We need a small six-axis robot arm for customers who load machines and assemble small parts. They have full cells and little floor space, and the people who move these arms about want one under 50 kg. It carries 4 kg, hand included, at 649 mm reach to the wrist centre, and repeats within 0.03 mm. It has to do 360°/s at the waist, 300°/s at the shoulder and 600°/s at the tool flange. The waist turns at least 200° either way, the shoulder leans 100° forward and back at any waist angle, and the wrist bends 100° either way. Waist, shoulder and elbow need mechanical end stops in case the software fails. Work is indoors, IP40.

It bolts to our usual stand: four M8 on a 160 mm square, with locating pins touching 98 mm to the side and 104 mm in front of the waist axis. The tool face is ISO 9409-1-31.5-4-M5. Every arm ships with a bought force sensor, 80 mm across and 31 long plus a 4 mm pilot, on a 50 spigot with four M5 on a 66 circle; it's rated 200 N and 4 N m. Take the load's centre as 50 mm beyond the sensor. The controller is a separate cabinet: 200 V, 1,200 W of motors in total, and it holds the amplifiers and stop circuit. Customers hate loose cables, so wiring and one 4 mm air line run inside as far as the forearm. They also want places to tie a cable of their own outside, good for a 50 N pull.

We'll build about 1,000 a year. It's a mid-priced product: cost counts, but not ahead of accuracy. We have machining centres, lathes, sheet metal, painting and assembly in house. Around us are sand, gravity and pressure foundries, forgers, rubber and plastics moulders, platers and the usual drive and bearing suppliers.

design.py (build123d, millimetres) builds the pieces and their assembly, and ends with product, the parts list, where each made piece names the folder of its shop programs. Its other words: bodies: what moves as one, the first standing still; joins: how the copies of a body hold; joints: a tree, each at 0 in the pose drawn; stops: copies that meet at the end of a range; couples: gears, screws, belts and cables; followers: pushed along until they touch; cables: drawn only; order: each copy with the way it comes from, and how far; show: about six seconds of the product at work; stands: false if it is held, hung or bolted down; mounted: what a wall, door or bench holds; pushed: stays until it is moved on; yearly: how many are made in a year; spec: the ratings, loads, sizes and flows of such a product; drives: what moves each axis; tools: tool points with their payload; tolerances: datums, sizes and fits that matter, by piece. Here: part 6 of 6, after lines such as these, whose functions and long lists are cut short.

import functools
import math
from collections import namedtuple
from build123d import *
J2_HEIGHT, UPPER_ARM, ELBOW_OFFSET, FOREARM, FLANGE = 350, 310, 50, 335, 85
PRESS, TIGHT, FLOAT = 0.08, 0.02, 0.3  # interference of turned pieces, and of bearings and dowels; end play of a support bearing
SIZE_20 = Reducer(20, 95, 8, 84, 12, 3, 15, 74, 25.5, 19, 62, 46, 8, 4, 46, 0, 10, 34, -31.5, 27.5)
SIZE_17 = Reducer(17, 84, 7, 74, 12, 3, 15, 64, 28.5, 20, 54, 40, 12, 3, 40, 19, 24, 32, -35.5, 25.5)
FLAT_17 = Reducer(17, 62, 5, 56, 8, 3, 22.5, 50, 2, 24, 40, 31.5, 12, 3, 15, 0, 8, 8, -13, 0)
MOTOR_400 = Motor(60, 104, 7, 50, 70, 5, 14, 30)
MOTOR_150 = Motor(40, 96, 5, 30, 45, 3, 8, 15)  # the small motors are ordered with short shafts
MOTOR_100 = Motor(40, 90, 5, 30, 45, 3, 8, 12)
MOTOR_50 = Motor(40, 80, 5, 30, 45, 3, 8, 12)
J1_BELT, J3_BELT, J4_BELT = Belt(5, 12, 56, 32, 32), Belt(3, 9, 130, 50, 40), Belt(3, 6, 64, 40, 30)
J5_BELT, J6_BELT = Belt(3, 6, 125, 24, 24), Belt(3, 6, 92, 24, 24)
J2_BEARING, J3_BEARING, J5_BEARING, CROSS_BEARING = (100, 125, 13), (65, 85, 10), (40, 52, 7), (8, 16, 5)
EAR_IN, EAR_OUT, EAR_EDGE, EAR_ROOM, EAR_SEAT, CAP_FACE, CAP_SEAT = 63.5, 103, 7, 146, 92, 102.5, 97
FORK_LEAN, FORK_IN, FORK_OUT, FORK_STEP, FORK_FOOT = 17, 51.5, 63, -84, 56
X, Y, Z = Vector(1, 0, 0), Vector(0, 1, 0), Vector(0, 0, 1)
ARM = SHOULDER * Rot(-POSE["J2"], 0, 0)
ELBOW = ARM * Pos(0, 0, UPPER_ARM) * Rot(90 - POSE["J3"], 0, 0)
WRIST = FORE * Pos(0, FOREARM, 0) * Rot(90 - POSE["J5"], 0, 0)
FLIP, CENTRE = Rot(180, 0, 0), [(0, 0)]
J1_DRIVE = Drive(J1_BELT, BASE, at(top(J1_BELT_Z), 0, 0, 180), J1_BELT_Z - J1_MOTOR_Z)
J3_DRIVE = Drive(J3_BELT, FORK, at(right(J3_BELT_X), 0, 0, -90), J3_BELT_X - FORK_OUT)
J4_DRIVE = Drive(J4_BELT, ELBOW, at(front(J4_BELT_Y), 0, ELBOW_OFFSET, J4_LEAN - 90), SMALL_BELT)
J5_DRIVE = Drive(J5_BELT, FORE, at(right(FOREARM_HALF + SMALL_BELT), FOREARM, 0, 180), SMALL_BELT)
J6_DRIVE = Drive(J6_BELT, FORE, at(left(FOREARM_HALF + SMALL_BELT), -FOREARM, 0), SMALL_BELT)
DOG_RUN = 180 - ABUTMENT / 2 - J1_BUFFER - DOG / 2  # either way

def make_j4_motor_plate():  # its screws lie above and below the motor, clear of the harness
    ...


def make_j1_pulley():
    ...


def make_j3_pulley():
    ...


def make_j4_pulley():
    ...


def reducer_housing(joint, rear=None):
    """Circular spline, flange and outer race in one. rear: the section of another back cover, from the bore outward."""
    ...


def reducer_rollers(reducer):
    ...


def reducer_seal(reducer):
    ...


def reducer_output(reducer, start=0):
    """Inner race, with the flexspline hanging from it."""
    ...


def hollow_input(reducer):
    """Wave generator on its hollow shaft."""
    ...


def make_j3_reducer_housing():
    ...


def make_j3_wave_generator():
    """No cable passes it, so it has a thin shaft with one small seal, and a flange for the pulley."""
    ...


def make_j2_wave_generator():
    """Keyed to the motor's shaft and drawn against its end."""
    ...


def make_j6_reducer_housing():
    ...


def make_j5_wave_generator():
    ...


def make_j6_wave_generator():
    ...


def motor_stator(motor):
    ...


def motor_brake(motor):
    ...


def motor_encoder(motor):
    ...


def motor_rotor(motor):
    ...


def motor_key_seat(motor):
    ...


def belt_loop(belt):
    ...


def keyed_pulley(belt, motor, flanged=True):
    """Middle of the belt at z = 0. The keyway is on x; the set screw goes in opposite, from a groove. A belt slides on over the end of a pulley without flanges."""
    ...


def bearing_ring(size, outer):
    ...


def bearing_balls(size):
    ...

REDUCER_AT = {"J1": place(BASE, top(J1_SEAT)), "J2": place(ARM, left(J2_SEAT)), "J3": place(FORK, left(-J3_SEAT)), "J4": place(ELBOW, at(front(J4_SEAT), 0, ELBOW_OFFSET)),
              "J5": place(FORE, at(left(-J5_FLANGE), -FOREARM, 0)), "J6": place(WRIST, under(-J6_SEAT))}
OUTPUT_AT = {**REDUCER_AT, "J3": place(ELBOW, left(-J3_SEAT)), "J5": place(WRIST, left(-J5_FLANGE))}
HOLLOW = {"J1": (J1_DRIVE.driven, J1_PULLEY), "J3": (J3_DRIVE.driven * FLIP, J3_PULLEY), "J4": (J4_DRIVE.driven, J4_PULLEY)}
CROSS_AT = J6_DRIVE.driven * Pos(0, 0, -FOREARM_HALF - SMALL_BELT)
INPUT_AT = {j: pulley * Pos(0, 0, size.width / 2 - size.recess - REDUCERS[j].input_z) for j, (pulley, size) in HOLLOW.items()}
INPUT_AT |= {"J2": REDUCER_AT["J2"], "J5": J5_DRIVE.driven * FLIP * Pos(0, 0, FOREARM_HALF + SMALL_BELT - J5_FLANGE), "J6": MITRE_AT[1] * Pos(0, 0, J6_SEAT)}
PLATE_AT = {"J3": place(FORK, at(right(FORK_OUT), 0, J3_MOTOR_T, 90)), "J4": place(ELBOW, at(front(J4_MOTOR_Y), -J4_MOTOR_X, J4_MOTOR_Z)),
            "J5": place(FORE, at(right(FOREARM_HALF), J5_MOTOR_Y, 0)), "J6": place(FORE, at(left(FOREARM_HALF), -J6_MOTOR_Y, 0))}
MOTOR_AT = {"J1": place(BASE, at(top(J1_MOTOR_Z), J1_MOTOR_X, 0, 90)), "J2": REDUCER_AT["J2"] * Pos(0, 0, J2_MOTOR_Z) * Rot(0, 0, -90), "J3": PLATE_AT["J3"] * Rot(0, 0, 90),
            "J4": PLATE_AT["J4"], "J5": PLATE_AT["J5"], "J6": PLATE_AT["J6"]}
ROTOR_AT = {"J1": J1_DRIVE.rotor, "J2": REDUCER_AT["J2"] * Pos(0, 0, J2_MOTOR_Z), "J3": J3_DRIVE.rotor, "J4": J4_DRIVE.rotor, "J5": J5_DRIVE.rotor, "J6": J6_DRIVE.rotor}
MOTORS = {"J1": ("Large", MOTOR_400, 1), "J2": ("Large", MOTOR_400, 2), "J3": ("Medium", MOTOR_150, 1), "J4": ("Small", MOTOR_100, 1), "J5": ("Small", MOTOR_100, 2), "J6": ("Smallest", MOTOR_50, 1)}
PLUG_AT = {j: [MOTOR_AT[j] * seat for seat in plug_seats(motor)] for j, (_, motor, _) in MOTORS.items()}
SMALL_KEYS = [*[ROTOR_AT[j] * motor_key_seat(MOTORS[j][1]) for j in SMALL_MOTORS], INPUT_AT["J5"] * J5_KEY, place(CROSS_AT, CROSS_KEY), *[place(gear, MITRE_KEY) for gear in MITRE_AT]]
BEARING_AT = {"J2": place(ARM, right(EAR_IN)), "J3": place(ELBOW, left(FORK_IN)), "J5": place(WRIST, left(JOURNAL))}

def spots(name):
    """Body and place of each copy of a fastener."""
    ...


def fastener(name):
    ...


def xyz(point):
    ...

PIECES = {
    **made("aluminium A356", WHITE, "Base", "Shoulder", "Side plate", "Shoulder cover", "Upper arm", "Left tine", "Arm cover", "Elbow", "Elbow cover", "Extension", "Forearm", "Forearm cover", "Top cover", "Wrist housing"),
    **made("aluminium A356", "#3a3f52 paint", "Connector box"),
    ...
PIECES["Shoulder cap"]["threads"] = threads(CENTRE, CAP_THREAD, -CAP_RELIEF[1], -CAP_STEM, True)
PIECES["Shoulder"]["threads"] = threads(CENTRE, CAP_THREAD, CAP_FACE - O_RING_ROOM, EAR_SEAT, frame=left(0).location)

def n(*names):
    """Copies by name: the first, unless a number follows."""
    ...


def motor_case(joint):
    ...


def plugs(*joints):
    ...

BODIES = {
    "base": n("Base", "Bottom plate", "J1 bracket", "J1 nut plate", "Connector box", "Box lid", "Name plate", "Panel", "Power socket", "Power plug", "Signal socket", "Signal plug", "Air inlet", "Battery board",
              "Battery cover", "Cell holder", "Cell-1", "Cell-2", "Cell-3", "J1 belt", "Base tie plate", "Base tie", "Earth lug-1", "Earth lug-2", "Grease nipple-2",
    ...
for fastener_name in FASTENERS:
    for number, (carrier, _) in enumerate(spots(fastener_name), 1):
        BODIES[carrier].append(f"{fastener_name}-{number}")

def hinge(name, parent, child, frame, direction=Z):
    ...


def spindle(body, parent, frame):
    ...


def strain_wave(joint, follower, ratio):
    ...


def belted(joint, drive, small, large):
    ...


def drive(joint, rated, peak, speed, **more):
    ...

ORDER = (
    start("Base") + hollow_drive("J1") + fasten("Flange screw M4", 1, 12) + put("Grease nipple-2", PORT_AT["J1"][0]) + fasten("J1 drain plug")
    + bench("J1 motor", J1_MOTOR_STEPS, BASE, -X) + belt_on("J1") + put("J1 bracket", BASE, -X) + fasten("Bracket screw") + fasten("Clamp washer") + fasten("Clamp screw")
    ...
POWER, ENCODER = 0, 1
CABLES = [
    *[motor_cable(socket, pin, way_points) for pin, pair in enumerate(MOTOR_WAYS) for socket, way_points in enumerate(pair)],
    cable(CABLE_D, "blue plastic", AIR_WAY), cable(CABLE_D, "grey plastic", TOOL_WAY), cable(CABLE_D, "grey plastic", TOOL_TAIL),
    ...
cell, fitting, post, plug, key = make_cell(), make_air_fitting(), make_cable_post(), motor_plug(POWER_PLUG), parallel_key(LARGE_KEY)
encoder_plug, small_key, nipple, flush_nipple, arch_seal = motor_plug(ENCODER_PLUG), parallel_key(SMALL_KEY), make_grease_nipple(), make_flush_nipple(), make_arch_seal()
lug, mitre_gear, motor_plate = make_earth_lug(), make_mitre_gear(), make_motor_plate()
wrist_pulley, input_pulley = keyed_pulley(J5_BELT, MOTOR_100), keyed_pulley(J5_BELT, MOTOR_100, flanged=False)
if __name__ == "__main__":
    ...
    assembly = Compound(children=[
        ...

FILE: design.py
        INPUT_AT["J2"] * make_j2_wave_generator(),  # J2 wave generator-1
        REDUCER_AT["J3"] * make_j3_reducer_housing(),  # J3 circular spline-1
        REDUCER_AT["J3"] * reducer_rollers(SIZE_20),  # J3 crossed rollers-1
        REDUCER_AT["J3"] * reducer_seal(SIZE_20),  # J3 lip seal-1
        OUTPUT_AT["J3"] * reducer_output(SIZE_20),  # J3 flexspline-1
        INPUT_AT["J3"] * make_j3_wave_generator(),  # J3 wave generator-1
        REDUCER_AT["J4"] * reducer_housing("J4"),  # J4 circular spline-1
        REDUCER_AT["J4"] * reducer_rollers(SIZE_17),  # J4 crossed rollers-1
        REDUCER_AT["J4"] * reducer_seal(SIZE_17),  # J4 lip seal-1
        OUTPUT_AT["J4"] * reducer_output(SIZE_17),  # J4 flexspline-1
        INPUT_AT["J4"] * hollow_input(SIZE_17),  # J4 wave generator-1
        REDUCER_AT["J5"] * reducer_housing("J5"),  # J5 circular spline-1
        REDUCER_AT["J5"] * reducer_rollers(FLAT_17),  # J5 crossed rollers-1
        REDUCER_AT["J5"] * reducer_seal(FLAT_17),  # J5 lip seal-1
        OUTPUT_AT["J5"] * reducer_output(FLAT_17, 15),  # J5 flexspline-1
        INPUT_AT["J5"] * make_j5_wave_generator(),  # J5 wave generator-1
        REDUCER_AT["J6"] * make_j6_reducer_housing(),  # J6 circular spline-1
        REDUCER_AT["J6"] * reducer_rollers(FLAT_17),  # J6 crossed rollers-1
        REDUCER_AT["J6"] * reducer_seal(FLAT_17),  # J6 lip seal-1
        OUTPUT_AT["J6"] * reducer_output(FLAT_17, 15),  # J6 flexspline-1
        INPUT_AT["J6"] * make_j6_wave_generator(),  # J6 wave generator-1
        *[MOTOR_AT[j] * motor_stator(MOTOR_400) for j in ("J1", "J2")],  # Large motor stator
        *[MOTOR_AT[j] * motor_brake(MOTOR_400) for j in ("J1", "J2")],  # Large motor brake
        *[MOTOR_AT[j] * motor_encoder(MOTOR_400) for j in ("J1", "J2")],  # Large motor encoder
        *[ROTOR_AT[j] * motor_rotor(MOTOR_400) for j in ("J1", "J2")],  # Large motor rotor
        MOTOR_AT["J3"] * motor_stator(MOTOR_150),  # Medium motor stator-1
        MOTOR_AT["J3"] * motor_brake(MOTOR_150),  # Medium motor brake-1
        MOTOR_AT["J3"] * motor_encoder(MOTOR_150),  # Medium motor encoder-1
        ROTOR_AT["J3"] * motor_rotor(MOTOR_150),  # Medium motor rotor-1
        *[MOTOR_AT[j] * motor_stator(MOTOR_100) for j in ("J4", "J5")],  # Small motor stator
        *[MOTOR_AT[j] * motor_brake(MOTOR_100) for j in ("J4", "J5")],  # Small motor brake
        *[MOTOR_AT[j] * motor_encoder(MOTOR_100) for j in ("J4", "J5")],  # Small motor encoder
        *[ROTOR_AT[j] * motor_rotor(MOTOR_100) for j in ("J4", "J5")],  # Small motor rotor
        MOTOR_AT["J6"] * motor_stator(MOTOR_50),  # Smallest motor stator-1
        MOTOR_AT["J6"] * motor_brake(MOTOR_50),  # Smallest motor brake-1
        MOTOR_AT["J6"] * motor_encoder(MOTOR_50),  # Smallest motor encoder-1
        ROTOR_AT["J6"] * motor_rotor(MOTOR_50),  # Smallest motor rotor-1
        *[pair[POWER] * plug for pair in PLUG_AT.values()],  # Harness plug
        *[pair[ENCODER] * encoder_plug for pair in PLUG_AT.values()],  # Encoder plug
        *[ROTOR_AT[j] * motor_key_seat(MOTOR_400) * key for j in ("J1", "J2")],  # Key
        *[p * small_key for p in SMALL_KEYS],  # Small key
        *[PLATE_AT[j] * motor_plate for j in ("J3", "J5", "J6")],  # Motor plate
        PLATE_AT["J4"] * make_j4_motor_plate(),  # J4 motor plate-1

        HOLLOW["J1"][0] * make_j1_pulley(),  # J1 pulley-1
        J1_DRIVE.driver * keyed_pulley(J1_BELT, MOTOR_400),  # J1 motor pulley-1
        HOLLOW["J3"][0] * make_j3_pulley(),  # J3 pulley-1
        J3_DRIVE.driver * keyed_pulley(J3_BELT, MOTOR_150),  # J3 motor pulley-1
        HOLLOW["J4"][0] * make_j4_pulley(),  # J4 pulley-1
        J4_DRIVE.driver * keyed_pulley(J4_BELT, MOTOR_100),  # J4 motor pulley-1
        *[d.driver * wrist_pulley for d in (J5_DRIVE, J6_DRIVE)],  # Wrist pulley
        *[d.driven * input_pulley for d in (J5_DRIVE, J6_DRIVE)],  # Wrist input pulley
        J1_DRIVE.belt * belt_loop(J1_BELT),  # J1 belt-1
        J3_DRIVE.belt * belt_loop(J3_BELT),  # J3 belt-1
        J4_DRIVE.belt * belt_loop(J4_BELT),  # J4 belt-1
        J5_DRIVE.belt * belt_loop(J5_BELT),  # J5 belt-1
        J6_DRIVE.belt * belt_loop(J6_BELT),  # J6 belt-1
        BEARING_AT["J2"] * bearing_ring(J2_BEARING, False),  # J2 bearing inner ring-1
        BEARING_AT["J2"] * bearing_ring(J2_BEARING, True),  # J2 bearing outer ring-1
        BEARING_AT["J2"] * bearing_balls(J2_BEARING),  # J2 bearing balls-1
        BEARING_AT["J3"] * bearing_ring(J3_BEARING, False),  # J3 bearing inner ring-1
        BEARING_AT["J3"] * bearing_ring(J3_BEARING, True),  # J3 bearing outer ring-1
        BEARING_AT["J3"] * bearing_balls(J3_BEARING),  # J3 bearing balls-1
        BEARING_AT["J5"] * bearing_ring(J5_BEARING, False),  # J5 bearing inner ring-1
        BEARING_AT["J5"] * bearing_ring(J5_BEARING, True),  # J5 bearing outer ring-1
        BEARING_AT["J5"] * bearing_balls(J5_BEARING),  # J5 bearing balls-1
        *[p * fastener("Bottom plate screw") for _, p in spots("Bottom plate screw")],  # Bottom plate screw
        *[p * fastener("Flange screw M4") for _, p in spots("Flange screw M4")],  # Flange screw M4
        *[p * fastener("Output screw M5") for _, p in spots("Output screw M5")],  # Output screw M5
        *[p * fastener("J1 pulley screw") for _, p in spots("J1 pulley screw")],  # J1 pulley screw
        *[p * fastener("J1 motor screw") for _, p in spots("J1 motor screw")],  # J1 motor screw
        *[p * fastener("Clamp washer") for _, p in spots("Clamp washer")],  # Clamp washer
        *[p * fastener("Clamp screw") for _, p in spots("Clamp screw")],  # Clamp screw
        *[p * fastener("Foot washer") for _, p in spots("Foot washer")],  # Foot washer
        *[p * fastener("Foot bolt") for _, p in spots("Foot bolt")],  # Foot bolt
        *[p * fastener("Flange pin") for _, p in spots("Flange pin")],  # Flange pin
        *[p * fastener("Output pin") for _, p in spots("Output pin")],  # Output pin
        *[p * fastener("J1 drain plug") for _, p in spots("J1 drain plug")],  # J1 drain plug
        *[p * fastener("J2 drain plug") for _, p in spots("J2 drain plug")],  # J2 drain plug
        *[p * fastener("Drain plug") for _, p in spots("Drain plug")],  # Drain plug
        *[p * fastener("Drain screw") for _, p in spots("Drain screw")],  # Drain screw
        *[p * fastener("Cap O-ring") for _, p in spots("Cap O-ring")],  # Cap O-ring
        *[p * fastener("Output O-ring") for _, p in spots("Output O-ring")],  # Output O-ring
        *[p * fastener("Adapter O-ring") for _, p in spots("Adapter O-ring")],  # Adapter O-ring
        *[p * fastener("Motor O-ring") for _, p in spots("Motor O-ring")],  # Motor O-ring
        *[p * fastener("Stopper bolt") for _, p in spots("Stopper bolt")],  # Stopper bolt
        *[p * fastener("J1 striker screw") for _, p in spots("J1 striker screw")],  # J1 striker screw
        *[p * fastener("J3 striker screw") for _, p in spots("J3 striker screw")],  # J3 striker screw
        *[p * fastener("Bracket screw") for _, p in spots("Bracket screw")],  # Bracket screw
        *[p * fastener("Box screw") for _, p in spots("Box screw")],  # Box screw
        *[p * fastener("Box cover screw") for _, p in spots("Box cover screw")],  # Box cover screw
        *[p * fastener("Battery cover screw") for _, p in spots("Battery cover screw")],  # Battery cover screw
        *[p * fastener("Holder screw") for _, p in spots("Holder screw")],  # Holder screw
        *[p * fastener("Socket screw") for _, p in spots("Socket screw")],  # Socket screw
        *[p * fastener("Earth stud") for _, p in spots("Earth stud")],  # Earth stud
        *[p * fastener("Earth washer") for _, p in spots("Earth washer")],  # Earth washer
        *[p * fastener("Earth nut") for _, p in spots("Earth nut")],  # Earth nut
        *[p * fastener("Earth screw") for _, p in spots("Earth screw")],  # Earth screw
        *[p * fastener("Tie screw") for _, p in spots("Tie screw")],  # Tie screw
        *[p * fastener("Air inlet nut") for _, p in spots("Air inlet nut")],  # Air inlet nut
        *[p * fastener("Standoff") for _, p in spots("Standoff")],  # Standoff
        *[p * fastener("Board screw") for _, p in spots("Board screw")],  # Board screw
        *[p * fastener("Roof lid screw") for _, p in spots("Roof lid screw")],  # Roof lid screw
        *[p * fastener("J2 adapter screw") for _, p in spots("J2 adapter screw")],  # J2 adapter screw
        *[p * fastener("J2 motor screw") for _, p in spots("J2 motor screw")],  # J2 motor screw
        *[p * fastener("J2 end screw") for _, p in spots("J2 end screw")],  # J2 end screw
        *[p * fastener("Plug screw") for _, p in spots("Plug screw")],  # Plug screw
        *[p * fastener("Dowel") for _, p in spots("Dowel")],  # Dowel
        *[p * fastener("Sensor pin") for _, p in spots("Sensor pin")],  # Sensor pin
        *[p * fastener("Side screw") for _, p in spots("Side screw")],  # Side screw
        *[p * fastener("Clip screw") for _, p in spots("Clip screw")],  # Clip screw
        *[p * fastener("Hub plate screw") for _, p in spots("Hub plate screw")],  # Hub plate screw
        *[p * fastener("Shoulder cover screw") for _, p in spots("Shoulder cover screw")],  # Shoulder cover screw
        *[p * fastener("J3 flange screw") for _, p in spots("J3 flange screw")],  # J3 flange screw
        *[p * fastener("J3 output screw") for _, p in spots("J3 output screw")],  # J3 output screw
        *[p * fastener("J3 pulley screw") for _, p in spots("J3 pulley screw")],  # J3 pulley screw
        *[p * fastener("Motor screw") for _, p in spots("Motor screw")],  # Motor screw
        *[p * fastener("Slot washer") for _, p in spots("Slot washer")],  # Slot washer
        *[p * fastener("Slot screw") for _, p in spots("Slot screw")],  # Slot screw
        *[p * fastener("Wedge screw") for _, p in spots("Wedge screw")],  # Wedge screw
        *[p * fastener("Set screw") for _, p in spots("Set screw")],  # Set screw
        *[p * fastener("Mitre screw") for _, p in spots("Mitre screw")],  # Mitre screw
        *[p * fastener("Back cover screw") for _, p in spots("Back cover screw")],  # Back cover screw
        *[p * fastener("Cover screw M4") for _, p in spots("Cover screw M4")],  # Cover screw M4
        *[p * fastener("Plate screw") for _, p in spots("Plate screw")],  # Plate screw
        *[p * fastener("Flange screw M3") for _, p in spots("Flange screw M3")],  # Flange screw M3
        *[p * fastener("J4 output screw") for _, p in spots("J4 output screw")],  # J4 output screw
        *[p * fastener("J4 pulley screw") for _, p in spots("J4 pulley screw")],  # J4 pulley screw
        *[p * fastener("Collar screw") for _, p in spots("Collar screw")],  # Collar screw
        *[p * fastener("Wrist screw") for _, p in spots("Wrist screw")],  # Wrist screw
        *[p * fastener("Cover screw M3") for _, p in spots("Cover screw M3")],  # Cover screw M3
        *[p * fastener("Blanking screw") for _, p in spots("Blanking screw")],  # Blanking screw
        *[p * fastener("Block screw") for _, p in spots("Block screw")],  # Block screw
        *[p * fastener("Gallery plug") for _, p in spots("Gallery plug")],  # Gallery plug
        *[p * fastener("Post screw") for _, p in spots("Post screw")],  # Post screw
        *[p * fastener("Tool dowel") for _, p in spots("Tool dowel")],  # Tool dowel
        *[p * fastener("Adapter screw") for _, p in spots("Adapter screw")],  # Adapter screw
        *[p * fastener("Sensor screw") for _, p in spots("Sensor screw")],  # Sensor screw
    ])

product = {
    "name": "Six-axis industrial robot arm, 4 kg, 649 mm reach",
    "yearly": 1000,
    "pieces": PIECES,
    "bodies": BODIES,
    "joins": [
        *[n(a, b) + ["press"] for a, b in [
            ("Wrist ring", "J6 circular spline"), ("Cable bush", "Top cover"), ("J2 hub liner", "Upper arm"), ("J3 hub liner", "Elbow"), ("Cable way liner", "Side plate"), ("Cable way liner", "Shoulder"),
            *[(f"{joint} {part}", f"{joint} guide tube") for joint in ("J1", "J4") for part in ("mouth ring", "bush")],
            ("J1 buffer-1", "Base"), ("J1 buffer-2", "Base"), ("J3 fold buffer", "Elbow"), ("J3 stretch buffer", "Elbow"),
            ("Tool dowel", "Tool flange"),  # m6 in the standard's H7 hole: a light drive fit, and the sensor traps it
            ("J2 bearing inner ring", "Upper arm"), ("J3 bearing inner ring", "Elbow"), ("J5 bearing outer ring", "Wrist housing"),
            ("Cross bearing inner ring-1", "Cross shaft"), ("Cross bearing inner ring-2", "Cross shaft"),
            *[(f"Dowel-{k}", link) for k, link in enumerate(["Shoulder"] * 2 + ["Upper arm"] * 2 + ["Extension"] * 2, 1)], ("Sensor pin", "Sensor adapter"),
            *[(f"Flange pin-{k}", link) for k, link in enumerate(["Base", "Upper arm", "Upper arm", "Elbow", "Forearm", "Wrist housing"], 1)],
            *[(f"Output pin-{k}", link) for k, link in enumerate(["Shoulder", "Shoulder", "Elbow", "Extension", "Wrist housing", "Tool flange"], 1)],
            *[(f"Standoff-{k}", "Panel") for k in (1, 2, 3, 4)]]],  # the standoffs are self-clinching, their collars not drawn
        *[[plug, motor_case(joint)[1], "press"] for joint in MOTORS for plug in plugs(joint)],  # each is pushed on and latches
        *[n(a, b) + ["glue"] for a, b in [("Name plate", "Box lid"), ("Stop pad", "Shoulder"), ("J1 guide tube", "Shoulder"), ("J4 guide tube", "Extension"),
                                          ("Arch seal-1", "Elbow cover"), ("Arch seal-2", "Elbow cover")]],
        *[n(f"Cell-{k}", "Cell holder") + ["snap"] for k in (1, 2, 3)],
        *[n(a, b) + ["tie"] for a, b in [("Base tie", "Base tie plate"), ("Turntable tie", "J1 guide tube"), ("Elbow tie", "Elbow tie plate"), ("Forearm tie", "J4 guide tube")]],
    ],
    "joints": [
        hinge("J1", "base", "shoulder", REDUCER_AT["J1"]), hinge("J2", "shoulder", "arm", ARM, -X), hinge("J3", "arm", "elbow", ELBOW, -X),
        hinge("J4", "elbow", "forearm", REDUCER_AT["J4"]), hinge("J5", "forearm", "wrist", WRIST, -X), hinge("J6", "wrist", "flange", REDUCER_AT["J6"]),
        {**spindle("J1 stop", "base", REDUCER_AT["J1"]), "range": [-DOG_RUN, DOG_RUN]},
        spindle("J1 input", "base", INPUT_AT["J1"]), spindle("J1 motor", "base", ROTOR_AT["J1"]), spindle("J2 motor", "arm", ROTOR_AT["J2"]),
        spindle("J3 input", "arm", INPUT_AT["J3"]), spindle("J3 motor", "arm", ROTOR_AT["J3"] * FLIP), spindle("J4 input", "elbow", INPUT_AT["J4"]), spindle("J4 motor", "elbow", ROTOR_AT["J4"]),
        spindle("J5 input", "forearm", INPUT_AT["J5"]), spindle("J5 motor", "forearm", ROTOR_AT["J5"] * FLIP),
        spindle("J6 input", "wrist", INPUT_AT["J6"]), spindle("J6 motor", "forearm", ROTOR_AT["J6"]),
        spindle("cross shaft", "wrist", CROSS_AT),  # its bearings are in the forearm's trunnion, on the J5 axis: it and the J6 motor also turn once for each turn of J5
    ],
    "couples": [
        strain_wave("J1", "J1 input", -80), strain_wave("J2", "J2 motor", 100), strain_wave("J3", "J3 input", -100),
        strain_wave("J4", "J4 input", -50), strain_wave("J5", "J5 input", -50), strain_wave("J6", "J6 input", -50),
        # The J1 and J4 belts run round the harness. A new J1 belt is passed over the two sockets, taken out of the panel;
        # for a new J4 belt the forearm's six lines are unplugged and drawn back through the tube, one after the other
        belted("J1", "J1 input", "J1 motor pulley", "J1 pulley"), belted("J3", "J3 input", "J3 motor pulley", "J3 pulley"), belted("J4", "J4 input", "J4 motor pulley", "J4 pulley"),
        belted("J5", "J5 input", "Wrist pulley-1", "Wrist input pulley-1"), belted("J6", "cross shaft", "Wrist pulley-2", "Wrist input pulley-2"),
        {"follows": "cross shaft", "drive": "J6 input", "ratio": -1, "between": ["Mitre gear-1", "Mitre gear-2"]},
    ],
    "stops": [{"joint": "J1 stop", "at": s * DOG_RUN, "between": n("Stop dog", f"J1 buffer-{k}")} for s, k in ((-1, 1), (1, 2))],
    "followers": [{"joint": "J1 stop", "between": n("Stop dog", "J1 striker"), "pushed": True}],
    # rated: the motor's torque through belt and reducer, less the drag of the seals, which is large on the hollow shafts of J1 and J4; none is above its reducer's permitted average
    "drives": [drive("J1", 56, 137, 420), drive("J2", 95, 204, 336), drive("J3", 40, 82, 250), drive("J4", 9, 34, 540), drive("J5", 11, 23, 623), drive("J6", 5, 16, 720, **{"with": "J5"})],
    "tools": [{"on": "Tool flange-1", "at": xyz((WRIST * Pos(0, 0, -FLANGE)).position), "payload_kg": 4}],
    # the inner rings of the J2 and J3 bearings turn against their load, so their journals are finished to a band that keeps the press
    "tolerances": {link: {"features": [{"at": [side * (shoulder + width / 2), 0, (d + TIGHT) / 2], "size": [-TIGHT, TIGHT]}]}
                   for link, side, shoulder, (d, _, width) in (("Upper arm", 1, EAR_IN, J2_BEARING), ("Elbow", -1, FORK_IN, J3_BEARING))},
    "cables": CABLES,
    "order": ORDER,
    "show": [
        {"move": {"J2": 35, "J3": -25, "J5": -10}, "seconds": 1},
        {"move": {"J2": -10, "J3": -40, "J5": 50}, "seconds": 1},
        {"move": {"J1": -130, "J2": -20, "J3": -60, "J4": 180, "J5": -80, "J6": 180}, "seconds": 1.6},
        {"move": {"J1": -170, "J2": 45, "J3": -45, "J4": 0, "J5": 0, "J6": -180}, "seconds": 1.4},
        {"move": {"J1": 0, "J2": 0, "J3": 0, "J4": 0, "J5": 0, "J6": 0}, "seconds": 1.4},
    ],
    "stands": False,
    "mounted": ["Base-1", *[f"Foot bolt-{k}" for k in (1, 2, 3, 4)]],  # on a square of 160
    "spec": {"grams": 41800,  # 41 kg for the arm, and the sensor, its adapter and the two machine plugs
             "volts": 200, "watts": 1200, "ip": 40},
}
